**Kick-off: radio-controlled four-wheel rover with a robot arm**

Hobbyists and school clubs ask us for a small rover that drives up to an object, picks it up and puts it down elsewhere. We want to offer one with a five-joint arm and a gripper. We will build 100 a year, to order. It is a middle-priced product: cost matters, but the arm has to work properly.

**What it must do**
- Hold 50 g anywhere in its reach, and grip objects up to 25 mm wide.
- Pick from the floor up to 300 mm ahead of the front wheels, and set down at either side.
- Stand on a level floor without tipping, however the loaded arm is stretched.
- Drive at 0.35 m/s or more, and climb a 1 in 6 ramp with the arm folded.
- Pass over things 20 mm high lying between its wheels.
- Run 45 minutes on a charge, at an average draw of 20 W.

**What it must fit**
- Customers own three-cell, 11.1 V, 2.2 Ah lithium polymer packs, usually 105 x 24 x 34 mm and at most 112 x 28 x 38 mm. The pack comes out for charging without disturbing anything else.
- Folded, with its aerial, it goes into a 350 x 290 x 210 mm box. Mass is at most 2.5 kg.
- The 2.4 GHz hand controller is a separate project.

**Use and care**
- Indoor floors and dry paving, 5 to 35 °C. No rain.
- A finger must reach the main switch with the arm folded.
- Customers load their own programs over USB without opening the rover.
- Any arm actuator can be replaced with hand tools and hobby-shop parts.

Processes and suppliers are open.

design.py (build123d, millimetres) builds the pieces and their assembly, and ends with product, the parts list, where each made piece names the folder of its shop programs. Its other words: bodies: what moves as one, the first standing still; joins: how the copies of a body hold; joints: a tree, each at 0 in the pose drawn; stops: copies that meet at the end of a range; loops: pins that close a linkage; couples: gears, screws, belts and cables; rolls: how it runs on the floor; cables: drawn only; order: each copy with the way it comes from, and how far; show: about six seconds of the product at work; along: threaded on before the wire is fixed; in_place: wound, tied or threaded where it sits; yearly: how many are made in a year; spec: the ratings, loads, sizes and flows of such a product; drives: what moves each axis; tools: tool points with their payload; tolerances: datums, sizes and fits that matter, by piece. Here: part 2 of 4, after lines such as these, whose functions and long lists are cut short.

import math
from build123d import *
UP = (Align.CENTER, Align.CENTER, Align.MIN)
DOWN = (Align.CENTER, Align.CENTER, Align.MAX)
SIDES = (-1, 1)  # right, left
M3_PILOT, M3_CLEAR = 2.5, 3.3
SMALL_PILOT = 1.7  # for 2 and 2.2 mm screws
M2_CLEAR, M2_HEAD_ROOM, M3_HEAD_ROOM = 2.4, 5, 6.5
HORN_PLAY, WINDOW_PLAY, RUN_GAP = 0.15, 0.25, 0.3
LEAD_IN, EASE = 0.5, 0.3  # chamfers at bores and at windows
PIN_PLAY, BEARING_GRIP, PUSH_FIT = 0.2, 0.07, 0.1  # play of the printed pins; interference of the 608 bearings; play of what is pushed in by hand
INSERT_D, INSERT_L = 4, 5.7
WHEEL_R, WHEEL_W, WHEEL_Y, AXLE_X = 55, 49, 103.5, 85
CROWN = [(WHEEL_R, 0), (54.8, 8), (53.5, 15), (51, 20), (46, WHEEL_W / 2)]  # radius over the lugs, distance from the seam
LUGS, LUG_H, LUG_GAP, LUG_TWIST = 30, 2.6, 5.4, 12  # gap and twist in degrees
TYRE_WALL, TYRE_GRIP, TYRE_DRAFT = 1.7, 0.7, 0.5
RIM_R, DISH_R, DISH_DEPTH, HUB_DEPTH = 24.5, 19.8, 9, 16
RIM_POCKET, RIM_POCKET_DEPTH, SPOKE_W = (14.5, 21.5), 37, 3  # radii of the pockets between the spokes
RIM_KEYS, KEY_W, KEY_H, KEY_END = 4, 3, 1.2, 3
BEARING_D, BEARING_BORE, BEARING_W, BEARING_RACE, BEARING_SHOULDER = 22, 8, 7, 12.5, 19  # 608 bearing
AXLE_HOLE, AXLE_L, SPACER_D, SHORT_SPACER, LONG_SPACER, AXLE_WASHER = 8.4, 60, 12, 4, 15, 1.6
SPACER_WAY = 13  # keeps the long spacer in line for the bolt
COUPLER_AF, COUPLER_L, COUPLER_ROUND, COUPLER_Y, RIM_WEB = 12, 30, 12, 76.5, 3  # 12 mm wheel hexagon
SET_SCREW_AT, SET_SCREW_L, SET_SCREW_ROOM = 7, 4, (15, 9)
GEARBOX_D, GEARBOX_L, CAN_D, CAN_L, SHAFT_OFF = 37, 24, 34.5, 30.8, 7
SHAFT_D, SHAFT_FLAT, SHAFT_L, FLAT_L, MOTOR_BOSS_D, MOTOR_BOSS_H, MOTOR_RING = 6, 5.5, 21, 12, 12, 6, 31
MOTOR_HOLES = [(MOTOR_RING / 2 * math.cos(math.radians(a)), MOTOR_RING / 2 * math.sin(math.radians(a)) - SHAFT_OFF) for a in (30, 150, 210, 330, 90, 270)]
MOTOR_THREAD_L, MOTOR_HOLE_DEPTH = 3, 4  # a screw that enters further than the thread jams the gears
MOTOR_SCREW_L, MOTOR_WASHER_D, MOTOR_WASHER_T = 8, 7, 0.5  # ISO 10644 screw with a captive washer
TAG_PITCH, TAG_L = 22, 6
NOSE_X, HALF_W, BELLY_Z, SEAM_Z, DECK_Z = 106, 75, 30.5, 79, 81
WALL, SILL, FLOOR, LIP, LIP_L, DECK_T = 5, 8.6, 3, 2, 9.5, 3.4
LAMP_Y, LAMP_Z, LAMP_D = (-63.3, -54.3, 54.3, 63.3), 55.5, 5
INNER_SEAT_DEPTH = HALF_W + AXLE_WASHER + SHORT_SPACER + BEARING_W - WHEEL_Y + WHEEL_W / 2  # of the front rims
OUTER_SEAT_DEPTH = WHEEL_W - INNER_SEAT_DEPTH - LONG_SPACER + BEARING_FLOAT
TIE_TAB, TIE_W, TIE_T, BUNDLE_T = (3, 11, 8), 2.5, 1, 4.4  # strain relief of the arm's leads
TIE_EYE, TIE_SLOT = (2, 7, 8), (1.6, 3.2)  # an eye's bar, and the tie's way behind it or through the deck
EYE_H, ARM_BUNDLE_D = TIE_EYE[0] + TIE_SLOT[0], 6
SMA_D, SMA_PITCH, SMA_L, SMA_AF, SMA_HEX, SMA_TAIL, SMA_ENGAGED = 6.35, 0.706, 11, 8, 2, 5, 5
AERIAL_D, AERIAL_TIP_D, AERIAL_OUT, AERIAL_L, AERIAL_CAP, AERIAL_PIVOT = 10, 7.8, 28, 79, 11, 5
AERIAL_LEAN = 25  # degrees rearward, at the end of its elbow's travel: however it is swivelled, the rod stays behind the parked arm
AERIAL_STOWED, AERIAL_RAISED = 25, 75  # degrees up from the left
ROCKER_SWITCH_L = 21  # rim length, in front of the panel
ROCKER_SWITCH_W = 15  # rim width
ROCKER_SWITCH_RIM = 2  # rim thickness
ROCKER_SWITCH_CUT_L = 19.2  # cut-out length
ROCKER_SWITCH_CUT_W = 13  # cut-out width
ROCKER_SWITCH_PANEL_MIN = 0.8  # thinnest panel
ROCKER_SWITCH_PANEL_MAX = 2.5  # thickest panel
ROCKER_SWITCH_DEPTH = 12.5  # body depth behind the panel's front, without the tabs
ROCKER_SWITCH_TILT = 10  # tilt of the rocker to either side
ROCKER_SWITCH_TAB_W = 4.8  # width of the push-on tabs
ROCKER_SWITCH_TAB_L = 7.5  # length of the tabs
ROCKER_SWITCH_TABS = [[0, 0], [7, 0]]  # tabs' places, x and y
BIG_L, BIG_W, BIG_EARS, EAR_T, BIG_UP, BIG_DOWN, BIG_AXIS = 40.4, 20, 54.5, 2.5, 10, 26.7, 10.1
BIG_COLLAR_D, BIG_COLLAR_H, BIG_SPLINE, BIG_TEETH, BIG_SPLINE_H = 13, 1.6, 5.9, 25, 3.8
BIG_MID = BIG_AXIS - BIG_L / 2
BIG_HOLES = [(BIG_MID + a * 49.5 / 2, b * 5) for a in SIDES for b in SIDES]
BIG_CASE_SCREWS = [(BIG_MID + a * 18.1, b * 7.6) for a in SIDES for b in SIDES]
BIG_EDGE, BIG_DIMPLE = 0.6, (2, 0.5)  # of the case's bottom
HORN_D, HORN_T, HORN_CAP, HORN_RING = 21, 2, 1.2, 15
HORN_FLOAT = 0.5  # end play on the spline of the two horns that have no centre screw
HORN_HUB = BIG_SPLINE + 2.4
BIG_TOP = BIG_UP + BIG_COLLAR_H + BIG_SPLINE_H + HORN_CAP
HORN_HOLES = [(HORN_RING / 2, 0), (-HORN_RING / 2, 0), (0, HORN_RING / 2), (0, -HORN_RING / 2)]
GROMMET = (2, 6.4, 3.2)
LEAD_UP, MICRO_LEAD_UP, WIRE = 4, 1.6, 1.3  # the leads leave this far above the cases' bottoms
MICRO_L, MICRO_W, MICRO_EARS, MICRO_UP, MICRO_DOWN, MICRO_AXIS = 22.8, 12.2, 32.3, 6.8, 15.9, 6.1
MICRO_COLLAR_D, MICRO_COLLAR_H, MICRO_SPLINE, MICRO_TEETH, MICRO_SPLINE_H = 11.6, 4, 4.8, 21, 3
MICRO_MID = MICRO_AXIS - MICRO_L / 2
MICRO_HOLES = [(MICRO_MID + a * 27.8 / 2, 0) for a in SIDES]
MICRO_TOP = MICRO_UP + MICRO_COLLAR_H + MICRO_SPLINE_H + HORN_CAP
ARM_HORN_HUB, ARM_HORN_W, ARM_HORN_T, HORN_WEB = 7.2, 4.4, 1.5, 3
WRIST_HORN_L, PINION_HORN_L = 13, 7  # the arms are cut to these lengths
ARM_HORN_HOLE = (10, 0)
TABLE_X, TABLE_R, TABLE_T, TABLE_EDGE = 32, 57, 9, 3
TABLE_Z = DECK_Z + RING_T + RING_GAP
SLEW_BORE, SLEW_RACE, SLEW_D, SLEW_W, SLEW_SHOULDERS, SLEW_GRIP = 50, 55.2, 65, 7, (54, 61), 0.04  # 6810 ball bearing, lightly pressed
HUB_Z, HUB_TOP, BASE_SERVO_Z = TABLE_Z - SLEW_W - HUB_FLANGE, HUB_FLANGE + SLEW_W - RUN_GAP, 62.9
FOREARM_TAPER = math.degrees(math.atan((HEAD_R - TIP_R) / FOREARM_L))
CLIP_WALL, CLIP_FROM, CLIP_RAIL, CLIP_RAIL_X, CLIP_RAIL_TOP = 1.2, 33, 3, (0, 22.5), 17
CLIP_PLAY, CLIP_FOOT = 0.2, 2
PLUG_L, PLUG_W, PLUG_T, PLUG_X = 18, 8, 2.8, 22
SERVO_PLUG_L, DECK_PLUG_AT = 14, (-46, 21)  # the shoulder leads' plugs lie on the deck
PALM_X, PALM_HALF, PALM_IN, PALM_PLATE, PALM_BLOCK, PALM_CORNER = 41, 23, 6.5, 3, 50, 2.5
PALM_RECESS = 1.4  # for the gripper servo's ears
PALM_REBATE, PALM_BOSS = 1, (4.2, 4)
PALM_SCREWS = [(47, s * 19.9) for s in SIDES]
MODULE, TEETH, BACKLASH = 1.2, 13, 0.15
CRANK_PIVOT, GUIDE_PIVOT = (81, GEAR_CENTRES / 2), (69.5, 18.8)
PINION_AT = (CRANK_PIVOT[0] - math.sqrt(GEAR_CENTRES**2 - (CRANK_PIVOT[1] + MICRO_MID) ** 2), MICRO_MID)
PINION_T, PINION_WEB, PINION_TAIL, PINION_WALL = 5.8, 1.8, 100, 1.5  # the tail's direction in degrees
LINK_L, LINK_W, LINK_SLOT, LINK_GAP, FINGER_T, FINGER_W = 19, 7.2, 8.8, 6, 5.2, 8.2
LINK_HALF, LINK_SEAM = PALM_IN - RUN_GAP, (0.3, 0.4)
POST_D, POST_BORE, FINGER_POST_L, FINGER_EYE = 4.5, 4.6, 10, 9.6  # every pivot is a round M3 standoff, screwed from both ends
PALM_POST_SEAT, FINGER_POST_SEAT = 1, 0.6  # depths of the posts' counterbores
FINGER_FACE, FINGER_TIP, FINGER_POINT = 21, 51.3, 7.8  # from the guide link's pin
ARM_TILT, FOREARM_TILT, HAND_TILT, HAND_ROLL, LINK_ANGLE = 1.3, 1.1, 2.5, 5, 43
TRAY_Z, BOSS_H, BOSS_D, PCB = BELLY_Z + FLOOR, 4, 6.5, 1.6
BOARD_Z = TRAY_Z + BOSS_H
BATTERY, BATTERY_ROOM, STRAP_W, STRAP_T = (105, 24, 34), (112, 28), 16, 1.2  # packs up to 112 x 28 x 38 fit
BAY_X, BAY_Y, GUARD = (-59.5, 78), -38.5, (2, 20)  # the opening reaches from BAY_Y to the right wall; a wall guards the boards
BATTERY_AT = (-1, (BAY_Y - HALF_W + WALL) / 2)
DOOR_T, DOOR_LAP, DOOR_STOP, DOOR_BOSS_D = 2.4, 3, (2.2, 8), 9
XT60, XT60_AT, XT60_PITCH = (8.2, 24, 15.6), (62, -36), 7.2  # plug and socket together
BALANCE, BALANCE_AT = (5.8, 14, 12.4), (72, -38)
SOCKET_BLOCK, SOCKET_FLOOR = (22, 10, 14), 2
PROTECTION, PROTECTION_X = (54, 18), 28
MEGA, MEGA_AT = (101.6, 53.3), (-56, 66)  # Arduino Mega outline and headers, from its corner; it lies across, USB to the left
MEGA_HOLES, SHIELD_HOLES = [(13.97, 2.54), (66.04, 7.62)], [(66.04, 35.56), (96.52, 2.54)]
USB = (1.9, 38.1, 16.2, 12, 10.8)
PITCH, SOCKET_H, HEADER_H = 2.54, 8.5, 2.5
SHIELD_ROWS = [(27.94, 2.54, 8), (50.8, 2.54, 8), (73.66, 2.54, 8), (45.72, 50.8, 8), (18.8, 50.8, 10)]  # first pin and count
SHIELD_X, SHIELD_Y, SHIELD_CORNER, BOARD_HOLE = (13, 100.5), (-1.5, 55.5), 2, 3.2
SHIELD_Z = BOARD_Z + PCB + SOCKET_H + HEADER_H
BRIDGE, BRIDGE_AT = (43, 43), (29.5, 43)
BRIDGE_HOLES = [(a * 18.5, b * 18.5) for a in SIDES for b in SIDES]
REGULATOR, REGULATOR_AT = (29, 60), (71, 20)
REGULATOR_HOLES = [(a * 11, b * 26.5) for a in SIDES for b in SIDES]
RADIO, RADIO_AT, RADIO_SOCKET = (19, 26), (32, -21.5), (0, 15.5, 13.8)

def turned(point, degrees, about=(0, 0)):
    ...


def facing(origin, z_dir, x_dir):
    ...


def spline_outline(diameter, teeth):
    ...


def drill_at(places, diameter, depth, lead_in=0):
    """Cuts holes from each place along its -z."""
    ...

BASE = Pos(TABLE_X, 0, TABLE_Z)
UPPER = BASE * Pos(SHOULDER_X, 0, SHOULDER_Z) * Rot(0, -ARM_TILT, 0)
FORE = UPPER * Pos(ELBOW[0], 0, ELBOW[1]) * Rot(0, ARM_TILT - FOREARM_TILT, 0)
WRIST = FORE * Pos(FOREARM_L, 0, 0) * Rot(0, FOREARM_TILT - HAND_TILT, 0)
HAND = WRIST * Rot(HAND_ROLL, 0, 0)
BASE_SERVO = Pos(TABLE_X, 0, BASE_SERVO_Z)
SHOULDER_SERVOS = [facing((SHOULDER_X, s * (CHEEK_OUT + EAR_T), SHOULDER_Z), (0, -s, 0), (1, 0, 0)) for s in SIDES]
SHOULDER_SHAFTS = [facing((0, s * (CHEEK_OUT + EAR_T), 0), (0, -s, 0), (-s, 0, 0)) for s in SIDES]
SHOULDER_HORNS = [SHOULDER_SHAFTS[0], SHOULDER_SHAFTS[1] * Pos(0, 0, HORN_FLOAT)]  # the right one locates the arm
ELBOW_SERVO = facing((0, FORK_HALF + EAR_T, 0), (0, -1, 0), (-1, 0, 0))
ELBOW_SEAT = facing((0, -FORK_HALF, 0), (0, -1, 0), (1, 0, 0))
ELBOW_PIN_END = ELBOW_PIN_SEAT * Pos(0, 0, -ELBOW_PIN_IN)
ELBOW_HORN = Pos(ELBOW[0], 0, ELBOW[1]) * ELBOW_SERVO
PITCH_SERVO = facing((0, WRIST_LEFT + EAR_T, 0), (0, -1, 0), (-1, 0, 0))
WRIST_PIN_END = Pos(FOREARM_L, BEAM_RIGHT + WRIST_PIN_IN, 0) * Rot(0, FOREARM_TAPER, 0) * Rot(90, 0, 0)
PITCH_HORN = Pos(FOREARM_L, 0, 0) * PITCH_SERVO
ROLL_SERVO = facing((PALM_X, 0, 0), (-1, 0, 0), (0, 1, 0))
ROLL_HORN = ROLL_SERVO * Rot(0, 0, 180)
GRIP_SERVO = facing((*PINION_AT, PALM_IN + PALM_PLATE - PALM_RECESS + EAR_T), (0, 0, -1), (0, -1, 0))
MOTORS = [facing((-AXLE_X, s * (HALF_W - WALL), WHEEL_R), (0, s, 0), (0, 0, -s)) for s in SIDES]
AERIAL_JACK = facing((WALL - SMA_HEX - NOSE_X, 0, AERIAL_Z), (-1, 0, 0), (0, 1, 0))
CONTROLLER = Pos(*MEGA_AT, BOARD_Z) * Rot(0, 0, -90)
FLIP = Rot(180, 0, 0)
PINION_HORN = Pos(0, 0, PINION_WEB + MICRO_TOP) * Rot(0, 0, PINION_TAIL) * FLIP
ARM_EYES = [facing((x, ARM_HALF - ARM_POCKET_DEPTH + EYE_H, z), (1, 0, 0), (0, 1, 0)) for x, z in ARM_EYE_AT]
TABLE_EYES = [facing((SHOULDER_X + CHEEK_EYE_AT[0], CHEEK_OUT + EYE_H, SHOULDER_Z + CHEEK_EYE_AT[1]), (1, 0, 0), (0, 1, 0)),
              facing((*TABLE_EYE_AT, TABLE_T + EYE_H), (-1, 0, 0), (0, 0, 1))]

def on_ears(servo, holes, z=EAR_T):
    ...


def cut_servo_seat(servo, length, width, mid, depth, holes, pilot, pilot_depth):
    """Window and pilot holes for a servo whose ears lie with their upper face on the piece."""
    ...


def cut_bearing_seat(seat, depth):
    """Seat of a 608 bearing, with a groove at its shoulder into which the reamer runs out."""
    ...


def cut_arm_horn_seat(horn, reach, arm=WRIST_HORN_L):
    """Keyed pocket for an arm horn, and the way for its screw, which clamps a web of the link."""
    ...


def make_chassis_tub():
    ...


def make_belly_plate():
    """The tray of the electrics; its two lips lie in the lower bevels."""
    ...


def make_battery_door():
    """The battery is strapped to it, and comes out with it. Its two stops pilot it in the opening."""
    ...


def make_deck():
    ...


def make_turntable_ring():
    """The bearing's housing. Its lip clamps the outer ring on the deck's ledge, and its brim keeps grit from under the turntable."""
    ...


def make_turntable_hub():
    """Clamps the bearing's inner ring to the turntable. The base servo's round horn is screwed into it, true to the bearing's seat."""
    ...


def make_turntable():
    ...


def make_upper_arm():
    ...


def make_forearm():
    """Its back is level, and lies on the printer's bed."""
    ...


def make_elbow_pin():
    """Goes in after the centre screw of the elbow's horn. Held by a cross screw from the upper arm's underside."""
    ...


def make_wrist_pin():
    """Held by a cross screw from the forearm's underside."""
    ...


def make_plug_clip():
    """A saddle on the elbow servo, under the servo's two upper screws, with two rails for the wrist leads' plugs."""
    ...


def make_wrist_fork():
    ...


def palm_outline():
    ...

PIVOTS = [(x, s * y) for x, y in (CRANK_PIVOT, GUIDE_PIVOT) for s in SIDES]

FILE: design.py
def make_palm():
    top, bottom = PALM_IN + PALM_PLATE, -PALM_IN - PALM_REBATE
    with BuildPart() as palm:
        extrude(palm_outline().moved(Pos(0, 0, bottom)), amount=top - bottom)
        with BuildSketch(Plane.XZ):
            Polygon((PALM_BLOCK, -top), (3 * PALM_X, -top), (3 * PALM_X, PALM_IN), (PALM_BLOCK + 3, PALM_IN), (PALM_BLOCK, PALM_IN - 3), align=None)
        extrude(amount=PALM_HALF, both=True, mode=Mode.SUBTRACT)
        with Locations((PALM_X, MICRO_MID, PALM_IN)):  # room for the roll servo
            Box(MICRO_DOWN, MICRO_L + 2 * WINDOW_PLAY, 2 * top, align=(Align.MIN, Align.CENTER, Align.MAX), mode=Mode.SUBTRACT)
        with BuildSketch(Plane(GRIP_SERVO * Pos(MICRO_MID, 0, EAR_T))):
            RectangleRounded(MICRO_EARS + 2 * WINDOW_PLAY, MICRO_W + 2 * (WINDOW_PLAY + EASE), 4)
        extrude(amount=-PALM_RECESS, mode=Mode.SUBTRACT)
        with Locations(*[GRIP_SERVO * Pos(x, y, EAR_T + PALM_PLATE - PALM_RECESS) for x, y in MICRO_HOLES]):
            Cylinder(PALM_BOSS[0] / 2, PALM_BOSS[1], align=UP)
        drill_at([ROLL_SERVO * Pos(x, y, 0) for x, y in MICRO_HOLES], SMALL_PILOT, 6.5)
        cut_servo_seat(GRIP_SERVO, MICRO_L, MICRO_W, MICRO_MID, PALM_PLATE, MICRO_HOLES, SMALL_PILOT, PALM_PLATE - PALM_RECESS + PALM_BOSS[1])
        drill_at([(x, y, top) for x, y in PIVOTS], M3_CLEAR, PALM_PLATE)
        drill_at(on_ears(Pos(), PIVOTS, PALM_IN), POST_BORE, PALM_POST_SEAT, EASE)
        drill_at([Pos(x, y, bottom) * FLIP for x, y in PALM_SCREWS], M3_PILOT, 7.6)
    return palm.part


def make_palm_plate():
    with BuildPart() as plate:
        extrude(palm_outline(), amount=PALM_PLATE)
        with Locations((PALM_BLOCK + RUN_GAP, 0, PALM_PLATE)):  # rebate for the palm's block
            Box(PALM_BLOCK, 2 * PALM_HALF, PALM_REBATE, align=(Align.MAX, Align.CENTER, Align.MAX), mode=Mode.SUBTRACT)
        drill_at([(x, y, PALM_PLATE) for x, y in PIVOTS + PALM_SCREWS], M3_CLEAR, PALM_PLATE)
        drill_at([(x, y, PALM_PLATE) for x, y in PIVOTS], POST_BORE, PALM_POST_SEAT, EASE)
        drill_at([(*PINION_AT, PALM_PLATE)], M2_HEAD_ROOM, PALM_PLATE)  # clears the pinion's screw
    return plate.part


def gear_sector(tooth_angles):
    """A hub with 20 degree involute teeth at the given angles."""
    pitch_r, pressure = MODULE * TEETH / 2, math.radians(20)
    base_r, root_r, tip_r = pitch_r * math.cos(pressure), pitch_r - 1.25 * MODULE, pitch_r + 0.95 * MODULE

    def flank_point(r, hand):
        roll = math.acos(min(base_r / r, 1))
        half = (math.pi * MODULE / 2 - BACKLASH / 2) / (2 * pitch_r) + math.tan(pressure) - pressure - math.tan(roll) + roll
        return turned((r, 0), hand * math.degrees(half))

    with BuildSketch() as tooth:
        with BuildLine():
            for hand in SIDES:
                Line(flank_point(root_r - 0.5, hand), flank_point(base_r, hand))
                Spline(*[flank_point(base_r + (tip_r - base_r) * k / 4, hand) for k in range(5)])
            for r in (root_r - 0.5, tip_r):
                Line(flank_point(r, -1), flank_point(r, 1))
        make_face()
    with BuildSketch() as sector:
        Circle(root_r)
        with Locations(*[Rot(0, 0, a) for a in tooth_angles]):
            add(tooth.sketch)
    return sector.sketch


TOOTH = 360 / TEETH
TO_PINION = math.degrees(math.atan2(PINION_AT[1] + CRANK_PIVOT[1], PINION_AT[0] - CRANK_PIVOT[0]))  # from the right crank
RIGHT_TEETH = [90 + LINK_ANGLE + TOOTH * k for k in range(-2, 5)]
LEFT_TEETH = [-90 - LINK_ANGLE + TOOTH * (k + 0.5) for k in range(-3, 3)]
PINION_TURN = TO_PINION - 180 + (TO_PINION - 90 - 2.5 * TOOTH)
LINK_EYES = [(Pos(x, 0, -LINK_HALF) * FLIP, depth) for x, depth in ((0, 2 * LINK_HALF), (LINK_L, LINK_HALF - LINK_GAP / 2))]


def forked_link(hub=None):
    """A link that turns on a post of the palm, and whose fork takes the finger on a second one, seated in its upper cheek."""
    with BuildPart() as link:
        with BuildSketch():
            SlotCenterPoint((LINK_L / 2, 0), (0, 0), LINK_W)
            if hub:
                add(hub)
        extrude(amount=LINK_HALF, both=True)
        with Locations((LINK_L, 0, 0)):
            Box(2 * LINK_SLOT, 2 * LINK_W, LINK_GAP, mode=Mode.SUBTRACT)
        if not hub:
            with Locations(*[(LINK_W / 2, s * LINK_W / 2, LINK_GAP / 2) for s in SIDES]):  # the seam under the upper cheek
                Box(LINK_L - LINK_SLOT, 2 * LINK_SEAM[0], LINK_SEAM[1], align=(Align.MIN, Align.CENTER, Align.MAX), mode=Mode.SUBTRACT)
        for place, depth in LINK_EYES:
            drill_at([place], POST_BORE, depth, EASE)
        drill_at([(0, 0, LINK_HALF)], POST_BORE, LINK_HALF, EASE)
        drill_at([Pos(LINK_L, 0, LINK_GAP / 2) * FLIP], POST_BORE, FINGER_POST_SEAT)
        drill_at([(LINK_L, 0, LINK_HALF)], M3_CLEAR, LINK_HALF)
    return link.part


def make_right_crank():
    return forked_link(gear_sector(RIGHT_TEETH))


def make_left_crank():
    return forked_link(gear_sector(LEFT_TEETH))


def make_guide_link():
    return forked_link()


def make_gripper_pinion():
    """Five teeth, and a tail that takes the arm of the servo's horn."""
    with BuildPart() as pinion:
        with BuildSketch():
            add(gear_sector([TOOTH * k for k in range(-2, 3)]))
            RectangleRounded(PINION_HORN_L + PINION_WALL, ARM_HORN_W + 2 * PINION_WALL, 1.5, rotation=PINION_TAIL, align=(Align.MIN, Align.CENTER))
        extrude(amount=PINION_T)
        cut_arm_horn_seat(PINION_HORN, PINION_T, PINION_HORN_L)
    return pinion.part


FINGER_PINS = [(0, 0), (CRANK_PIVOT[0] - GUIDE_PIVOT[0], GUIDE_PIVOT[1] - CRANK_PIVOT[1])]
FINGER_EYES = [(Pos(x, y, FINGER_T / 2), FINGER_T) for x, y in FINGER_PINS]


def make_finger():
    slant = math.degrees(math.atan2(FINGER_PINS[1][1], FINGER_PINS[1][0]))
    inner, outer = turned((0, FINGER_W / 2), slant), turned((0, -FINGER_W / 2), slant)
    run, back = 1 / math.tan(math.radians(slant)), FINGER_FACE - FINGER_W
    with BuildPart() as finger:
        with BuildSketch():
            with BuildLine():
                Polyline(outer, (outer[0] + (back - outer[1]) * run, back), (FINGER_TIP - FINGER_POINT, back), (FINGER_TIP, FINGER_FACE - 1),
                         (FINGER_TIP, FINGER_FACE), (inner[0] + (FINGER_FACE - inner[1]) * run, FINGER_FACE), inner)
                ThreePointArc(inner, turned((-FINGER_W / 2, 0), slant), outer)
            make_face()
            with Locations(FINGER_PINS[1]):
                Circle(FINGER_EYE / 2)
        extrude(amount=FINGER_T / 2, both=True)
        drill_at([place * side for place, _ in FINGER_EYES for side in (Pos(), Pos(0, 0, -FINGER_T) * FLIP)], POST_BORE, FINGER_T, EASE)
    return finger.part


def rim_blank(hub_depth):
    """z points outward from the middle of the wheel."""
    half = WHEEL_W / 2
    with BuildPart() as rim:
        Cylinder(RIM_R, WHEEL_W)
        chamfer(rim.edges().filter_by(GeomType.CIRCLE), LEAD_IN)
        for k in range(RIM_KEYS):
            with BuildSketch(Plane.XZ.rotated((0, 0, 360 * k / RIM_KEYS))):
                end = half - KEY_END
                Polygon((RIM_R - 0.5, -end), (RIM_R + KEY_H, 2 - end), (RIM_R + KEY_H, end - 2), (RIM_R - 0.5, end), align=None)
            extrude(amount=KEY_W / 2, both=True)
        with Locations((0, 0, half)):
            Cone(BEARING_D / 2, DISH_R, DISH_DEPTH, align=DOWN, mode=Mode.SUBTRACT)
        drill_at([(0, 0, half)], BEARING_D - BEARING_GRIP, hub_depth)
        with BuildSketch(Plane.XY.offset(-half)):
            Circle(RIM_POCKET[1])
            Circle(RIM_POCKET[0], mode=Mode.SUBTRACT)
            with PolarLocations(0, RIM_KEYS):
                Rectangle(RIM_R, SPOKE_W, align=(Align.MIN, Align.CENTER), mode=Mode.SUBTRACT)
        extrude(amount=RIM_POCKET_DEPTH, mode=Mode.SUBTRACT)
    return rim.part


def make_idler_rim():
    """The inner bearing goes in first, to its shoulder. The outer one, pressed on both rings, stops on the spacer, short of its own, so the bolt loads no balls."""
    with BuildPart() as rim:
        add(rim_blank(OUTER_SEAT_DEPTH))
        cut_bearing_seat(Pos(0, 0, -WHEEL_W / 2) * FLIP, INNER_SEAT_DEPTH)
        drill_at([Pos(0, 0, WHEEL_W / 2 - OUTER_SEAT_DEPTH), Pos(0, 0, INNER_SEAT_DEPTH - WHEEL_W / 2) * FLIP], SPACER_WAY, LONG_SPACER, (BEARING_SHOULDER - SPACER_WAY) / 2)
    return rim.part


def make_driven_rim():
    floor = COUPLER_Y + COUPLER_L - WHEEL_Y
    with BuildPart() as rim:
        add(rim_blank(HUB_DEPTH))
        with BuildSketch(Plane.XY.offset(floor)):  # socket for the 12 mm wheel hexagon
            RegularPolygon(COUPLER_AF / 2 + 0.1, 6, major_radius=False)
        extrude(amount=-WHEEL_W, mode=Mode.SUBTRACT)
        drill_at([Pos(0, 0, -WHEEL_W / 2) * FLIP], *SET_SCREW_ROOM)
        with Locations((0, 0, SET_SCREW_ROOM[1] - WHEEL_W / 2)):
            Cone(COUPLER_AF / 2 + 1.3, COUPLER_AF / 2, 1.5, align=UP, mode=Mode.SUBTRACT)
        with Locations((0, 0, floor + RIM_WEB)):
            Cylinder(4.2, WHEEL_W, align=UP, mode=Mode.SUBTRACT)
        Cylinder(2.2, WHEEL_W, mode=Mode.SUBTRACT)
    return rim.part


def crown(under):
    """The tread's profile, so far under the lugs' tops."""
    return [(r - under * (1 + 0.35 * (z / CROWN[-1][1]) ** 2), z) for r, z in CROWN]


def tyre_room():
    """The hollow of a tyre half, between its tread and its sleeve."""
    roof, sleeve = WHEEL_W / 2 - TYRE_WALL, RIM_R - TYRE_GRIP + 0.8 * TYRE_WALL
    inside = crown(LUG_H + TYRE_WALL)
    with BuildPart() as room:
        with BuildSketch(Plane.XZ):
            with BuildLine():
                Spline(*inside)
                Polyline(inside[-1], (sleeve + WHEEL_W / 2 * math.tan(math.radians(TYRE_DRAFT)), WHEEL_W / 2), (sleeve, 0), inside[0])
            make_face()
            Rectangle(2 * WHEEL_R, 2 * roof, mode=Mode.INTERSECT)
        revolve()
        with BuildSketch():  # the sleeve passes round the keys
            with PolarLocations(RIM_R, RIM_KEYS):
                Rectangle(2 * KEY_H + 2.5, KEY_W + 2.5)
        extrude(amount=roof + 1, taper=-TYRE_DRAFT, mode=Mode.SUBTRACT)
    return room.part


def tyre_bore():
    """The bore of a tyre half, with the grooves for the rim's keys."""
    half = WHEEL_W / 2
    with BuildPart() as bore:
        Cone(RIM_R - TYRE_GRIP + half * math.tan(math.radians(TYRE_DRAFT)), RIM_R - TYRE_GRIP, half, align=UP)
        with BuildSketch():
            with PolarLocations(RIM_R, RIM_KEYS):
                Rectangle(2 * KEY_H + 0.3, KEY_W + 0.3)
        extrude(amount=half - KEY_END, taper=TYRE_DRAFT)
    return bore.part


def tyre_outside():
    half = WHEEL_W / 2
    with BuildPart() as groove:
        for k in range(4):
            with BuildSketch(Plane.XY.offset(half * k / 3)):
                middle = 180 / LUGS - LUG_TWIST * k / 3
                Polygon(*[turned((r, 0), middle + a * LUG_GAP / 2) for r, a in ((36, -0.6), (58, -1.1), (58, 1.1), (36, 0.6))], align=None)
        loft()
        with BuildSketch(Plane.XZ):
            with BuildLine():
                Spline(*crown(LUG_H))
                Polyline(crown(LUG_H)[-1], (0, half), (0, 0), crown(LUG_H)[0])
            make_face()
        revolve(axis=Axis.Z, mode=Mode.SUBTRACT)
    with BuildPart() as tyre:
        with BuildSketch(Plane.XZ):
            with BuildLine():
                Spline(*CROWN)
                Polyline(CROWN[-1], (0, half), (0, 0), CROWN[0])
            make_face()
        revolve()
        with PolarLocations(0, LUGS):
            add(groove.part, mode=Mode.SUBTRACT)
    return tyre.part


def make_tyre_half():
    with BuildPart() as tyre:
        add(tyre_outside())
        add([tyre_room(), tyre_bore()], mode=Mode.SUBTRACT)
    return tyre.part


def shield_pins(row):
    x, y, count = row
    return [(x + PITCH * k, y) for k in range(count)]


def make_carrier_board():
    """A shield on the Arduino Mega's headers, in that board's coordinates."""
    with BuildPart() as board:
        with BuildSketch():
            with Locations((sum(SHIELD_X) / 2, sum(SHIELD_Y) / 2)):
                RectangleRounded(SHIELD_X[1] - SHIELD_X[0], SHIELD_Y[1] - SHIELD_Y[0], SHIELD_CORNER)
            with Locations(*SHIELD_HOLES):
                Circle(BOARD_HOLE / 2, mode=Mode.SUBTRACT)
            with Locations(*[pin for row in SHIELD_ROWS for pin in shield_pins(row)]):
                Circle(0.5, mode=Mode.SUBTRACT)
        extrude(amount=PCB)
    return board.part


# Bought pieces

def pan_screw(d, length, head_d, head_h, point=0.35):
    with BuildPart() as screw:
        Cylinder(head_d / 2, head_h, align=UP)
        fillet(screw.edges().group_by(Axis.Z)[-1], 0.55 * head_h)
        Cylinder(d / 2, length, align=DOWN)
        chamfer(screw.edges().group_by(Axis.Z)[0], point, min(point, 0.4 * d))
        with Locations((0, 0, head_h)):
            for turn in (0, 90):
                Box(0.5 * head_d, 0.13 * head_d, 0.55 * head_h, rotation=(0, 0, turn), align=DOWN, mode=Mode.SUBTRACT)
    return screw.part


def make_motor_screw():
    with BuildPart() as screw:
        Cylinder(MOTOR_WASHER_D / 2, MOTOR_WASHER_T, align=UP)
        with Locations((0, 0, MOTOR_WASHER_T)):
            add(pan_screw(3, MOTOR_SCREW_L, 5.6, 2.4))
    return screw.part


def sleeve(bore, outside, length):
    with BuildPart() as ring:
        Cylinder(outside / 2, length, align=UP)
        Cylinder(bore / 2, length, align=UP, mode=Mode.SUBTRACT)
    return ring.part


def make_post(length):
    with BuildPart() as post:
        Cylinder(POST_D / 2, length, align=UP)
        chamfer(post.edges().filter_by(GeomType.CIRCLE), EASE)
        Cylinder(1.5, length, align=UP, mode=Mode.SUBTRACT)
    return post.part


def make_button_screw():
    with BuildPart() as screw:
        with BuildSketch(Plane.XZ):
            with BuildLine():
                Polyline((1.15, 1.65), (0, 1.65), (0, -6), (1.15, -6), (1.5, -5.65), (1.5, 0), (2.85, 0), (2.85, 0.25))
                RadiusArc((2.85, 0.25), (1.15, 1.65), -2.9)
            make_face()
        revolve()
        with BuildSketch(Plane.XY.offset(1.65)):
            RegularPolygon(1, 6, major_radius=False)
        extrude(amount=-1.1, mode=Mode.SUBTRACT)
    return screw.part


def make_insert():
    with BuildPart() as insert:
        Cylinder(INSERT_D / 2, INSERT_L, align=DOWN)
        Cylinder(1.5, INSERT_L, align=DOWN, mode=Mode.SUBTRACT)
    return insert.part


def make_set_screw():
    with BuildPart() as screw:
        Cylinder(1.5, SET_SCREW_L, align=DOWN)
        chamfer(screw.edges().group_by(Axis.Z)[0], 0.35)
        with BuildSketch():
            RegularPolygon(0.75, 6, major_radius=False)
        extrude(amount=-1.55, mode=Mode.SUBTRACT)
    return screw.part


def make_axle_bolt():
    with BuildPart() as bolt:
        Cylinder(6.5, 8, align=UP)
        chamfer(bolt.edges().group_by(Axis.Z)[-1], 0.6)
        with BuildSketch(Plane.XY.offset(8)):
            RegularPolygon(3, 6, major_radius=False)
        extrude(amount=-4, mode=Mode.SUBTRACT)
        Cylinder(4, AXLE_L, align=DOWN)
        chamfer(bolt.edges().group_by(Axis.Z)[0], 0.6)
    return bolt.part


def make_axle_nut():
    with BuildPart() as nut:
        with BuildSketch():
            RegularPolygon(6.5, 6, major_radius=False)
        extrude(amount=6.8)
        Cylinder(6.1, 9.2, align=UP)
        fillet(nut.edges().group_by(Axis.Z)[-1], 0.9)
        Cylinder(4, 9.2, align=UP, mode=Mode.SUBTRACT)
    return nut.part


def bearing_outer_ring(race, seal, outside, width):
    """With its balls and seals."""
    with BuildPart() as ring:
        add(sleeve(race + 0.2, outside, width))
        drill_at([Pos(0, 0, width), FLIP], seal, 0.3)
    return ring.part


def make_roller_bearing_outer_ring():
    """With its eleven rollers."""
    track = BEARING_SHOULDER + 0.4
    with BuildPart() as ring:
        add(sleeve(track, BEARING_D, BEARING_W))
        with Locations((0, 0, BEARING_W / 2)):
            with PolarLocations((track + BEARING_RACE) / 4 + 0.06, 11):
                Cylinder((track - BEARING_RACE) / 4 + 0.03, BEARING_W - 0.6)
    return ring.part


def make_coupler():
    with BuildPart() as coupler:
        Cylinder(COUPLER_AF / 2 - 0.1, COUPLER_ROUND, align=UP)
        with BuildSketch(Plane.XY.offset(COUPLER_ROUND)):
            RegularPolygon(COUPLER_AF / 2, 6, major_radius=False)
        extrude(amount=COUPLER_L - COUPLER_ROUND)
        Cylinder(SHAFT_D / 2 + 0.02, 16, align=UP, mode=Mode.SUBTRACT)
        drill_at([(0, 0, COUPLER_L)], 4, 11)
        drill_at([facing((0, COUPLER_AF / 2, SET_SCREW_AT), (0, 1, 0), (1, 0, 0))], 3, COUPLER_AF / 2)
    return coupler.part


def make_gear_motor():
    end = -GEARBOX_L - CAN_L
    with BuildPart() as motor:
        with Locations((0, -SHAFT_OFF, 0)):
            Cylinder(GEARBOX_D / 2, GEARBOX_L, align=DOWN)
            Cylinder(CAN_D / 2, -end, align=DOWN)
        fillet(motor.edges().filter_by(GeomType.CIRCLE).group_by(Axis.Z)[0], 2)
        drill_at([(x, y, 0) for x, y in MOTOR_HOLES], 3, MOTOR_HOLE_DEPTH)
        Cylinder(MOTOR_BOSS_D / 2, MOTOR_BOSS_H, align=UP)
        Cylinder(SHAFT_D / 2 + 0.03, 2 * MOTOR_BOSS_H, mode=Mode.SUBTRACT)
        with Locations((0, -SHAFT_OFF, end)):
            Cylinder(5, 2.5, align=DOWN)
        with Locations(*[(s * TAG_PITCH / 2, -SHAFT_OFF, end) for s in SIDES]):
            Box(0.5, 3, TAG_L, align=DOWN)
    return motor.part


def make_gear_motor_shaft():
    with BuildPart() as shaft:
        with Locations((0, 0, SHAFT_L)):
            Cylinder(SHAFT_D / 2, SHAFT_L + MOTOR_BOSS_H - 0.1, align=DOWN)
        chamfer(shaft.edges().group_by(Axis.Z)[-1], 0.5)
        with Locations((0, SHAFT_FLAT - SHAFT_D / 2, SHAFT_L)):
            Box(SHAFT_D, SHAFT_D, FLAT_L, align=(Align.CENTER, Align.MIN, Align.MAX), mode=Mode.SUBTRACT)
    return shaft.part


def servo_case(length, width, ears, up, down, mid, holes, hole_d, collar_d, collar_h, spline):
    with BuildPart() as case:
        with BuildSketch(Plane.XY.offset(-down)):
            with Locations((mid, 0)):
                RectangleRounded(length, width, 1)
        extrude(amount=up + down)
        for z in (up - 3, 0.25 * up - 0.75 * down):  # seams between top, body and bottom
            with BuildSketch(Plane.XY.offset(z)):
                with Locations((mid, 0)):
                    Rectangle(length + 1, width + 1)
                    RectangleRounded(length - 0.5, width - 0.5, 0.8, mode=Mode.SUBTRACT)
            extrude(amount=0.25, mode=Mode.SUBTRACT)
        with BuildSketch():
            with Locations((mid, 0)):
                RectangleRounded(ears, width, 4)
            with Locations(*holes):
                Circle(hole_d / 2, mode=Mode.SUBTRACT)
        extrude(amount=EAR_T)
        with Locations((0, 0, up)):
            Cylinder(collar_d / 2, collar_h, align=UP)
            with Locations((-0.6 * collar_d, 0)):
                Cylinder(0.3 * width - 0.8, collar_h, align=UP)
        drill_at([(0, 0, up + collar_h)], spline + 0.1, 4)
    return case.part


def make_servo_case():
    with BuildPart() as case:
        add(servo_case(BIG_L, BIG_W, BIG_EARS, BIG_UP, BIG_DOWN, BIG_MID, BIG_HOLES, 4.4, BIG_COLLAR_D, BIG_COLLAR_H, BIG_SPLINE))
        fillet(case.edges().group_by(Axis.Z)[0], BIG_EDGE)
        drill_at(on_ears(Pos(), [(BIG_MID, 0)], -BIG_DOWN), *BIG_DIMPLE)
        with Locations((BIG_AXIS, 0, LEAD_UP - BIG_DOWN)):  # the lead's grommet
            Box(*GROMMET, align=(Align.MIN, Align.CENTER, Align.CENTER))
        drill_at(on_ears(Pos(), BIG_CASE_SCREWS, -BIG_DOWN), 3.8, 0.8)
        drill_at(on_ears(Pos(), BIG_CASE_SCREWS, -BIG_DOWN), 2, 26)
    return case.part

def make_micro_servo_case():
    corners = [(MICRO_MID + a * (MICRO_L / 2 - 1.4), b * (MICRO_W / 2 - 1.4), -MICRO_DOWN) for a in SIDES for b in SIDES]
    with BuildPart() as case:
        add(servo_case(MICRO_L, MICRO_W, MICRO_EARS, MICRO_UP, MICRO_DOWN, MICRO_MID, MICRO_HOLES, 2, MICRO_COLLAR_D, MICRO_COLLAR_H, MICRO_SPLINE))
        with Locations(*corners):  # the bottom's corners are stepped for its four screws
            Box(3.2, 3.2, 1.6, align=UP, mode=Mode.SUBTRACT)
            with Locations((0, 0, 1.6)):
                Cylinder(1.1, 0.9, align=DOWN)
    return case.part


def servo_output(collar_top, spline, teeth, height, screw):
    with BuildPart() as output:
        with Locations((0, 0, collar_top)):
            Cylinder(spline / 2, 4, align=DOWN)
        with BuildSketch(Plane.XY.offset(collar_top)):
            Polygon(*spline_outline(spline - 0.02, teeth), align=None)
        extrude(amount=height)
        drill_at([(0, 0, collar_top + height)], screw, 6)
    return output.part


def make_servo_horn():
    hub = BIG_SPLINE_H + HORN_CAP - 0.5
    with BuildPart() as horn:
        with BuildSketch(Plane.XY.offset(BIG_TOP)):
            Circle(HORN_D / 2)
            with Locations(*HORN_HOLES):
                Circle(M2_CLEAR / 2, mode=Mode.SUBTRACT)
        extrude(amount=-HORN_T)
        with Locations((0, 0, BIG_TOP)):
            Cylinder(HORN_HUB / 2, hub, align=DOWN)
        with BuildSketch(Plane.XY.offset(BIG_TOP - HORN_CAP)):
            Polygon(*spline_outline(BIG_SPLINE, BIG_TEETH), align=None)
        extrude(amount=-hub, mode=Mode.SUBTRACT)
        drill_at([(0, 0, BIG_TOP)], 3.2, hub)
    return horn.part


def arm_horn(length, *holes):
    hub = MICRO_SPLINE_H + HORN_CAP - 0.5
    with BuildPart() as horn:
        with BuildSketch(Plane.XY.offset(MICRO_TOP)):
            with Locations((length / 2, 0)):
                RectangleRounded(length, ARM_HORN_W, 1.5)
        extrude(amount=-ARM_HORN_T)
        with Locations((0, 0, MICRO_TOP)):
            Cylinder(ARM_HORN_HUB / 2, hub, align=DOWN)
        with BuildSketch(Plane.XY.offset(MICRO_TOP - HORN_CAP)):
            Polygon(*spline_outline(MICRO_SPLINE, MICRO_TEETH), align=None)
        extrude(amount=-hub, mode=Mode.SUBTRACT)
        drill_at([(x, y, MICRO_TOP) for x, y in ((0, 0), *holes)], 2.2, hub)
    return horn.part


def lead_plug(length):
    with BuildPart() as plug:
        Box(length, PLUG_W, PLUG_T, align=UP)
        chamfer(plug.edges().filter_by(Axis.X), 0.3)
        with Locations(*[(e * length / 2, k * PITCH, PLUG_T / 2) for e in SIDES for k in (-1, 0, 1)]):
            Box(4, 1.6, 1.6, mode=Mode.SUBTRACT)
    return plug.part


def battery_plug(size, key):
    """A plug in its socket, on edge; the bevelled side is their key."""
    with BuildPart() as plug:
        Box(*size, align=UP)
        chamfer(plug.edges().filter_by(Axis.Y).group_by(Axis.Z)[-1], key)
    return plug.part


def make_aerial_jack():
    with BuildPart() as jack:
        with BuildSketch():
            RegularPolygon(SMA_AF / 2, 6, major_radius=False, rotation=30)
        extrude(amount=-SMA_HEX)
        Cylinder(1.5, SMA_HEX + SMA_TAIL, align=DOWN)
        Cylinder(SMA_D / 2, SMA_L, align=UP)
        chamfer(jack.edges().group_by(Axis.Z)[-1], EASE)
    return jack.part


def make_aerial_nut():
    with BuildPart() as nut:
        with BuildSketch():
            RegularPolygon(SMA_AF / 2, 6, major_radius=False)
            Circle(SMA_D / 2, mode=Mode.SUBTRACT)
        extrude(amount=SMA_HEX)
    return nut.part


AERIAL_FOOT = SMA_L - SMA_ENGAGED  # from the jack's hexagon
AERIAL_BASE_L = AERIAL_OUT + WALL - SMA_HEX - AERIAL_FOOT - AERIAL_D


def make_aerial_base():
    """The knurled coupling nut, with the pivot on which the rod swivels."""
    with BuildPart() as base:
        Cylinder(AERIAL_D / 2, AERIAL_BASE_L, align=UP)
        chamfer(base.edges().filter_by(GeomType.CIRCLE), LEAD_IN)
        with PolarLocations(AERIAL_D / 2, 12):
            Box(0.6, 0.6, 8, rotation=(0, 0, 45), align=UP, mode=Mode.SUBTRACT)
        Cylinder(AERIAL_PIVOT / 2, AERIAL_BASE_L + 4, align=UP)
        drill_at([FLIP], SMA_D, SMA_ENGAGED)
    return base.part


def make_aerial_rod():
    """From its elbow; the rod points along x, and leans toward z, away from the jack."""
    r = AERIAL_D / 2
    with BuildPart() as whip:
        with BuildSketch():
            with BuildLine():
                tip, cap = AERIAL_TIP_D / 2, AERIAL_L - AERIAL_CAP
                Polyline((AERIAL_L - tip, tip), (cap + 0.3, tip), (cap, tip - 0.3), (cap - 0.3, tip), (2 * r, r - 0.3), (2 * r, r - 1), (0, r - 1), (0, 0), (AERIAL_L, 0))
                RadiusArc((AERIAL_L, 0), (AERIAL_L - tip, tip), -tip)
            make_face()
        revolve(axis=Axis.X)
    with BuildPart() as rod:
        with Locations((0, 0, r - 0.5)):
            Cylinder(r - 0.3, AERIAL_D + r - 0.6, align=DOWN)
        fillet(rod.edges().sort_by(Axis.Z)[-1], 0.4)
        add(whip.part, rotation=(0, -AERIAL_LEAN, 0))
        drill_at([Pos(0, 0, -AERIAL_D) * FLIP], AERIAL_PIVOT + 0.1, 4.1)
    return rod.part


def cable_tie(bar, width, bundle):
    """Drawn tight round a bar of a printed piece and what lies on it."""
    with BuildPart() as tie:
        with BuildSketch():
            with Locations(((bundle - bar) / 2, 0)):
                RectangleRounded(bar + bundle + 2 * TIE_T, width + 2 * TIE_T, TIE_T)
                Rectangle(bar + bundle, width, mode=Mode.SUBTRACT)
        extrude(amount=TIE_W / 2, both=True)
        with Locations((bundle / 2, width / 2 + 0.2, 0.8)):
            Box(3.6, 5, 4.7, align=(Align.CENTER, Align.MIN, Align.CENTER))
    return tie.part


def make_lamp():
    with BuildPart() as lamp:
        Cylinder(LAMP_D / 2, 8.6, align=UP)
        fillet(lamp.edges().group_by(Axis.Z)[-1], LAMP_D / 2 - 0.1)
        Cylinder(2.9, 1, align=UP)
        with Locations((-PITCH / 2, 0), (PITCH / 2, 0)):
            Box(0.5, 0.5, 4, align=DOWN)
    return lamp.part


def make_rocker_switch_housing():
    with BuildPart() as housing:
        with Locations((0, 0, ROCKER_SWITCH_RIM / 2)):
            Box(ROCKER_SWITCH_L, ROCKER_SWITCH_W, ROCKER_SWITCH_RIM)
        fillet(housing.edges().filter_by(Axis.Z), 1)
        chamfer(housing.faces().sort_by(Axis.Z)[-1].edges(), 0.5)
        with Locations((0, 0, -ROCKER_SWITCH_DEPTH / 2)):
            Box(ROCKER_SWITCH_CUT_L - 0.3, ROCKER_SWITCH_CUT_W - 0.3, ROCKER_SWITCH_DEPTH)
        with BuildSketch(Plane.XZ):  # snap wedges at both ends; their slopes take every panel thickness
            end = ROCKER_SWITCH_CUT_L / 2 - 0.2
            Polygon((end, -ROCKER_SWITCH_PANEL_MIN), (end + 0.75, -ROCKER_SWITCH_PANEL_MAX - 0.4), (end, -ROCKER_SWITCH_DEPTH * 0.65), align=None)
            mirror(about=Plane.YZ)
        extrude(amount=ROCKER_SWITCH_CUT_W * 0.22, both=True)
        with Locations((0, 0, -2.5 - ROCKER_SWITCH_L / 10)):  # well for the rocker
            Box(ROCKER_SWITCH_CUT_L - 2.3, ROCKER_SWITCH_CUT_W - 1.7, ROCKER_SWITCH_L, align=(Align.CENTER, Align.CENTER, Align.MIN), mode=Mode.SUBTRACT)
        with Locations(Location((0, 0, ROCKER_SWITCH_RIM / 2), (90, 0, 0))):
            Cylinder(0.65, ROCKER_SWITCH_CUT_W - 0.8, mode=Mode.SUBTRACT)  # the rocker's pivots snap in here
        with Locations(*[(x, y, -ROCKER_SWITCH_DEPTH - ROCKER_SWITCH_TAB_L / 2) for x, y in ROCKER_SWITCH_TABS]):
            Box(0.8, ROCKER_SWITCH_TAB_W, ROCKER_SWITCH_TAB_L)
        with Locations(*[Location((x, y, -ROCKER_SWITCH_DEPTH - ROCKER_SWITCH_TAB_L * 0.6), (0, 90, 0)) for x, y in ROCKER_SWITCH_TABS]):
            Cylinder(ROCKER_SWITCH_TAB_W / 7, 2, mode=Mode.SUBTRACT)
    return housing.part


def make_rocker_switch_rocker():
    r, slope = ROCKER_SWITCH_CUT_L / 2 - 1.3, math.tan(math.radians(ROCKER_SWITCH_TILT))
    top = ROCKER_SWITCH_RIM / 2 + 0.3  # height of the V's bottom above the pivot
    with BuildPart() as level:
        with BuildSketch(Plane.XZ):
            Circle(r)
            Polygon((0, top), (r, top + r * slope), (r, -2), (-r, -2), (-r, top + r * slope), align=None, mode=Mode.INTERSECT)
        extrude(amount=ROCKER_SWITCH_CUT_W / 2 - 1, both=True)
        with Locations(Location((0, 0, 0), (90, 0, 0))):
            Cylinder(0.6, ROCKER_SWITCH_CUT_W - 0.9)
        with BuildSketch(Plane(Location((0.55 * r, 0, top + 0.55 * r * slope), (0, -ROCKER_SWITCH_TILT, 0)))):
            Rectangle(r * 0.4, 0.6)  # I: on
        extrude(amount=-0.2, mode=Mode.SUBTRACT)
        with BuildSketch(Plane(Location((-0.55 * r, 0, top + 0.55 * r * slope), (0, ROCKER_SWITCH_TILT, 0)))):
            Circle(r * 0.2)  # O: off
            Circle(r * 0.2 - 0.5, mode=Mode.SUBTRACT)
        extrude(amount=-0.2, mode=Mode.SUBTRACT)
    with BuildPart() as rocker:
        with Locations(Location((0, 0, ROCKER_SWITCH_RIM / 2), (0, -ROCKER_SWITCH_TILT, 0))):
            add(level.part)
    return rocker.part


def make_battery():
    with BuildPart() as pack:
        Box(*BATTERY, align=UP)
        fillet(pack.edges().filter_by(Axis.X), 2)
    return pack.part


def make_battery_strap():
    with BuildPart() as strap:
        with BuildSketch(Plane.YZ):
            with Locations((0, (BATTERY[2] - DOOR_T) / 2)):
                RectangleRounded(BATTERY[1] + 2 * STRAP_T, BATTERY[2] + DOOR_T + 2 * STRAP_T, STRAP_T + 0.4)
                RectangleRounded(BATTERY[1], BATTERY[2] + DOOR_T, 0.4, mode=Mode.SUBTRACT)
        extrude(amount=STRAP_W / 2, both=True)
    return strap.part


def stand_on_board(*blocks):
    """Adds a module's parts as blocks: x, y, length, width, height."""
    for x, y, length, width, height in blocks:
        with Locations((x, y, PCB)):
            Box(length, width, height, align=UP)


def make_controller_board():
    rows = [*SHIELD_ROWS, (68.58, 50.8, 8)]
    with BuildPart() as board:
        Box(*MEGA, PCB, align=Align.MIN)
        stand_on_board(USB, (4.6, 7.6, 12.8, 9, 10.8), (50, 27, 14, 14, 1.2), (95.25, 29.2, 5.08, 45.7, SOCKET_H))
        stand_on_board(*[(x + PITCH * (count - 1) / 2, y, PITCH * count - 0.1, PITCH, SOCKET_H) for x, y, count in rows])
        with Locations(*[(x, y, PCB + SOCKET_H) for row in SHIELD_ROWS for x, y in shield_pins(row)]):
            Box(0.6, 0.6, 7, align=DOWN, mode=Mode.SUBTRACT)
        drill_at([(x, y, PCB) for x, y in MEGA_HOLES + SHIELD_HOLES], BOARD_HOLE, PCB)
    return board.part


def pin_header(count):
    with BuildPart() as header:
        with Locations((PITCH * (count - 1) / 2, 0)):
            Box(PITCH * count - 0.1, PITCH, HEADER_H, align=DOWN)
        with Locations(*[(x, y, 3) for x, y in shield_pins((0, 0, count))]):
            Box(0.64, 0.64, 3 + HEADER_H + 6, align=DOWN)
    return header.part


def make_motor_driver():
    with BuildPart() as board:
        Box(*BRIDGE, PCB, align=UP)
        stand_on_board((0, 7.5, 23, 3, 24), (0, 4, 20, 4, 17), *[(x, 15, 1.4, 12, 24) for x in (-10.8, -5.4, 0, 5.4, 10.8)])  # chip and heat sink
        stand_on_board((-17.5, -6, 7.5, 10, 10), (17.5, -6, 7.5, 10, 10), (-6, -17.5, 15, 7.5, 10), (8.5, -19, 12.7, 2.5, 8.5))  # terminals and header
        with Locations((-7, -6, PCB), (7, -6, PCB)):
            Cylinder(4, 10, align=UP)
        drill_at([(x, y, PCB) for x, y in BRIDGE_HOLES], BOARD_HOLE, PCB)
    return board.part


def make_regulator():
    with BuildPart() as board:
        Box(*REGULATOR, PCB, align=UP)
        stand_on_board((0, 25.5, 10, 7.5, 10), (0, -25.5, 10, 7.5, 10), (-10, 0, 7, 20, 16), (4, 0, 15, 15, 10))  # terminals, heat sink, choke
        with Locations(*[(a * 5.5, b * 15.5, PCB) for a in SIDES for b in SIDES]):
            Cylinder(4.5, 12, align=UP)
        drill_at([(x, y, PCB) for x, y in REGULATOR_HOLES], BOARD_HOLE, PCB)
    return board.part


def make_protection_board():
    with BuildPart() as board:
        Box(*PROTECTION, PCB, align=UP)
        stand_on_board(*[(x, 2, 5, 6, 1.8) for x in (-19, -12, -5, 2)], (14, 2, 6.5, 4.5, 1.2))  # switching transistors and their chip
    return board.part


def make_radio():
    """The transceiver, with its U.FL socket, plugged on the 3.3 V adapter."""
    with BuildPart() as radio:
        Box(*RADIO, PCB, align=UP)
        stand_on_board((0, 3, 10.2, 5.1, 11), (0, -10.5, 15.2, 2.5, 8.5))
        with Locations((0, 9, PCB + 11)):
            Box(15.3, 18, 1.2, align=UP)
        with Locations(RADIO_SOCKET):
            Cylinder(1.3, 2.5, align=UP)
    return radio.part


# Where the other pieces stand
WHEELS = [facing((e * AXLE_X, s * WHEEL_Y, WHEEL_R), (0, s, 0), (0, 0, -s)) for e in SIDES for s in SIDES]  # rear right, rear left, front right, front left
TYRES = [wheel * turn for k, wheel in enumerate(WHEELS) for turn in (Pos(), FLIP * Rot(0, 0, 90 * (k > 1)))]  # the front halves are staggered by one key
AXLES = [facing((AXLE_X, s * HALF_W, WHEEL_R), (0, s, 0), (1, 0, 0)) for s in SIDES]
WHEEL_BEARINGS = [axle * Pos(0, 0, z) for axle in AXLES for z in (AXLE_WASHER + SHORT_SPACER, AXLE_WASHER + SHORT_SPACER + BEARING_W + LONG_SPACER)]
COUPLERS = [motor * Pos(0, 0, COUPLER_Y - HALF_W + WALL) for motor in MOTORS]
BIG_SERVOS = [BASE_SERVO, *[BASE * servo for servo in SHOULDER_SERVOS], FORE * ELBOW_SERVO]
BIG_SHAFTS = [BASE_SERVO, *[UPPER * shaft for shaft in SHOULDER_SHAFTS], UPPER * ELBOW_HORN]
BIG_HORNS = [BASE_SERVO * Pos(0, 0, HORN_FLOAT), *[UPPER * horn for horn in SHOULDER_HORNS], UPPER * ELBOW_HORN]
SLEW_BEARING = Pos(TABLE_X, 0, TABLE_Z - SLEW_W)
BIG_EAR_HOLES = [place for case in BIG_SERVOS for place in on_ears(case, BIG_HOLES, 0)]
MICRO_SERVOS = [WRIST * PITCH_SERVO, HAND * ROLL_SERVO, HAND * GRIP_SERVO]
ELBOW_BEARING = FORE * ELBOW_SEAT * Pos(0, 0, -BEARING_W)
PINION = HAND * GRIP_SERVO * Pos(0, 0, MICRO_TOP + PINION_WEB) * FLIP * Rot(0, 0, 90 + PINION_TURN)
MICRO_HORNS = [FORE * PITCH_HORN, WRIST * ROLL_HORN, PINION * PINION_HORN]
CRANKS = [HAND * Pos(CRANK_PIVOT[0], s * CRANK_PIVOT[1]) * Rot(0, 0, s * LINK_ANGLE) for s in SIDES]
GUIDES = [HAND * Pos(GUIDE_PIVOT[0], s * GUIDE_PIVOT[1]) * Rot(0, 0, s * LINK_ANGLE) for s in SIDES]
FINGERS = [guide * Pos(LINK_L, 0) * Rot(0, 0, -s * LINK_ANGLE) * Rot(90 + 90 * s, 0, 0) for guide, s in zip(GUIDES, SIDES)]
PALM_POSTS, FINGER_POSTS = [HAND * Pos(x, y) for x, y in PIVOTS], [link * Pos(LINK_L, 0) for link in CRANKS + GUIDES]
PLUG_Y = CLIP_FROM + CLIP_RAIL + CLIP_PLAY
PLUGS = [FORE * facing((PLUG_X, PLUG_Y + k * PLUG_T, (BIG_W + PLUG_W) / 2 + CLIP_PLAY + CLIP_WALL), (0, 1, 0), (1, 0, 0)) for k in range(3)]
DECK_PLUGS = [Pos(*DECK_PLUG_AT, DECK_Z + k * PLUG_T) for k in range(2)]
SERVO_PLUGS = [place * Pos(-(PLUG_L + SERVO_PLUG_L) / 2, 0) for place in DECK_PLUGS]
EYES = [*[UPPER * eye for eye in ARM_EYES], *[BASE * eye for eye in TABLE_EYES]]
SHIELD = CONTROLLER * Pos(0, 0, SHIELD_Z - BOARD_Z)
PACK, RADIO_PLACE = Pos(*BATTERY_AT, BELLY_Z), Pos(*RADIO_AT, BOARD_Z) * Rot(0, 0, 90)
POWER_PLUG, BALANCE_PLUG = (Pos(*place, TRAY_Z + SOCKET_FLOOR) for place in (XT60_AT, BALANCE_AT))
PROTECTOR = facing((PROTECTION_X, BAY_Y + GUARD[0], TRAY_Z + GUARD[1] / 2), (0, 1, 0), (1, 0, 0))
AERIAL = AERIAL_JACK * Pos(0, 0, AERIAL_FOOT + AERIAL_BASE_L + AERIAL_D) * Rot(0, 0, -AERIAL_STOWED)

if __name__ == "__main__":
    tyre_half, driven_rim, idler_rim = make_tyre_half(), make_driven_rim(), make_idler_rim()
    guide_link, finger = make_guide_link(), make_finger()
    gear_motor, motor_shaft, coupler, set_screw = make_gear_motor(), make_gear_motor_shaft(), make_coupler(), make_set_screw()
    motor_screw = make_motor_screw()
    servo, servo_horn = make_servo_case(), make_servo_horn()
    servo_shaft = servo_output(BIG_UP + BIG_COLLAR_H, BIG_SPLINE, BIG_TEETH, BIG_SPLINE_H, 3)
    micro, micro_horn = make_micro_servo_case(), arm_horn(WRIST_HORN_L, ARM_HORN_HOLE)
    micro_shaft = servo_output(MICRO_UP + MICRO_COLLAR_H, MICRO_SPLINE, MICRO_TEETH, MICRO_SPLINE_H, 2)
    inner_ring, outer_ring = sleeve(BEARING_BORE, BEARING_RACE, BEARING_W), bearing_outer_ring(BEARING_RACE, BEARING_SHOULDER, BEARING_D, BEARING_W)
    short_spacer, long_spacer = sleeve(8.2, SPACER_D, SHORT_SPACER), sleeve(8.2, SPACER_D, LONG_SPACER)
    axle_bolt, axle_nut, axle_washer = make_axle_bolt(), make_axle_nut(), sleeve(AXLE_HOLE, 16, AXLE_WASHER)
    m3x6, m3x8, m3x10, m3x12, m3x20 = (pan_screw(3, length, 5.6, 2.4) for length in (6, 8, 10, 12, 20))
    palm_post, finger_post, button_screw = make_post(2 * (PALM_IN + PALM_POST_SEAT)), make_post(FINGER_POST_L), make_button_screw()
    m2x8, m4x12, tapping, case_screw = pan_screw(2, 8, 4, 1.6, 0.24), pan_screw(4, 12, 8, 3.1, 0.48), pan_screw(2.2, 6.5, 4.2, 1.83, 1.7), pan_screw(2, 24, 3.5, 1.4)
    lamp, plug, servo_plug, header = make_lamp(), lead_plug(PLUG_L), lead_plug(SERVO_PLUG_L), pin_header(8)
    insert, shield_spacer = make_insert(), sleeve(BOARD_HOLE, 5.5, SOCKET_H + HEADER_H)
    arm_tie, plug_tie = cable_tie(*TIE_EYE[:2], ARM_BUNDLE_D), cable_tie(DECK_T, PLUG_W, 2 * PLUG_T)
    assembly = Compound(children=[
        Location() * make_chassis_tub(),  # Chassis tub-1
        Location() * make_belly_plate(),  # Belly plate-1
        Pos(0, BATTERY_AT[1], BELLY_Z) * make_battery_door(),  # Battery door-1
        Location() * make_deck(),  # Deck-1
        Pos(TABLE_X, 0, DECK_Z) * make_turntable_ring(),  # Turntable ring-1
        Pos(TABLE_X, 0, HUB_Z) * make_turntable_hub(),  # Turntable hub-1
        BASE * make_turntable(),  # Turntable-1
        UPPER * make_upper_arm(),  # Upper arm-1
        FORE * Rot(0, FOREARM_TAPER, 0) * make_forearm(),  # Forearm-1
        UPPER * ELBOW_PIN_END * make_elbow_pin(),  # Elbow pin-1
        FORE * WRIST_PIN_END * make_wrist_pin(),  # Wrist pin-1
        FORE * make_plug_clip(),  # Plug clip-1
        WRIST * make_wrist_fork(),  # Wrist fork-1
        HAND * make_palm(),  # Palm-1
        HAND * Pos(0, 0, -PALM_IN - PALM_PLATE) * make_palm_plate(),  # Palm plate-1
        PINION * make_gripper_pinion(),  # Gripper pinion-1
        CRANKS[0] * make_right_crank(),  # Right crank-1
        CRANKS[1] * make_left_crank(),  # Left crank-1
        *[place * guide_link for place in GUIDES],  # Guide link
        *[place * finger for place in FINGERS],  # Finger
        *[place * driven_rim for place in WHEELS[:2]],  # Driven rim
        *[place * idler_rim for place in WHEELS[2:]],  # Idler rim
        *[place * tyre_half for place in TYRES],  # Tyre half
        SHIELD * make_carrier_board(),  # Carrier board-1
        *[place * gear_motor for place in MOTORS],  # Gear motor
        *[place * motor_shaft for place in MOTORS],  # Gear motor shaft
        *[place * coupler for place in COUPLERS],  # Wheel coupler
        *[place * facing((0, SHAFT_FLAT - SHAFT_D / 2 + SET_SCREW_L, SET_SCREW_AT), (0, 1, 0), (1, 0, 0)) * set_screw for place in COUPLERS],  # Set screw
        *[place * Pos(0, 0, COUPLER_L + RIM_WEB) * m4x12 for place in COUPLERS],  # Wheel screw
        *[motor * Pos(x, y, WALL) * motor_screw for motor in MOTORS for x, y in MOTOR_HOLES[:4]],  # Motor screw
        *[place * inner_ring for place in WHEEL_BEARINGS],  # Wheel bearing inner ring
        *[place * outer_ring for place in WHEEL_BEARINGS],  # Wheel bearing outer ring
        *[axle * Pos(0, 0, AXLE_WASHER) * short_spacer for axle in AXLES],  # Short spacer
        *[place * Pos(0, 0, BEARING_W) * long_spacer for place in WHEEL_BEARINGS[::2]],  # Long spacer
        *[place * Pos(0, 0, BEARING_W) * axle_bolt for place in WHEEL_BEARINGS[1::2]],  # Axle bolt
        *[axle * Pos(0, 0, -WALL) * FLIP * axle_washer for axle in AXLES],  # Axle washer
        *[axle * axle_washer for axle in AXLES],  # Axle washer
        *[axle * Pos(0, 0, -WALL - AXLE_WASHER) * FLIP * axle_nut for axle in AXLES],  # Axle nut
        *[place * servo for place in BIG_SERVOS],  # Servo
        *[place * servo_shaft for place in BIG_SHAFTS],  # Servo output
        *[place * case_screw for case in BIG_SERVOS for place in on_ears(case, BIG_CASE_SCREWS, 0.8 - BIG_DOWN)],  # Servo case screw
        *[place * servo_horn for place in BIG_HORNS],  # Servo horn
        *[place * m3x10 for place in BIG_EAR_HOLES[:12] + BIG_EAR_HOLES[13::2]],  # Servo screw
        *[place * Pos(0, 0, CLIP_FOOT) * m3x12 for place in BIG_EAR_HOLES[12::2]],  # Clip screw
        *[place * tapping for horn in BIG_HORNS for place in on_ears(horn, HORN_HOLES, BIG_TOP - HORN_T)],  # Horn screw
        *[place * tapping for place in on_ears(MICRO_HORNS[1], [ARM_HORN_HOLE], MICRO_TOP - ARM_HORN_T)],  # Horn screw
        *[horn * Pos(0, 0, BIG_TOP) * m3x6 for horn in BIG_HORNS[1::2]],  # Spline screw
        SLEW_BEARING * sleeve(SLEW_BORE, SLEW_RACE, SLEW_W),  # Turntable bearing inner ring-1
        SLEW_BEARING * bearing_outer_ring(SLEW_RACE, SLEW_SHOULDERS[1] - 1, SLEW_D, SLEW_W),  # Turntable bearing outer ring-1
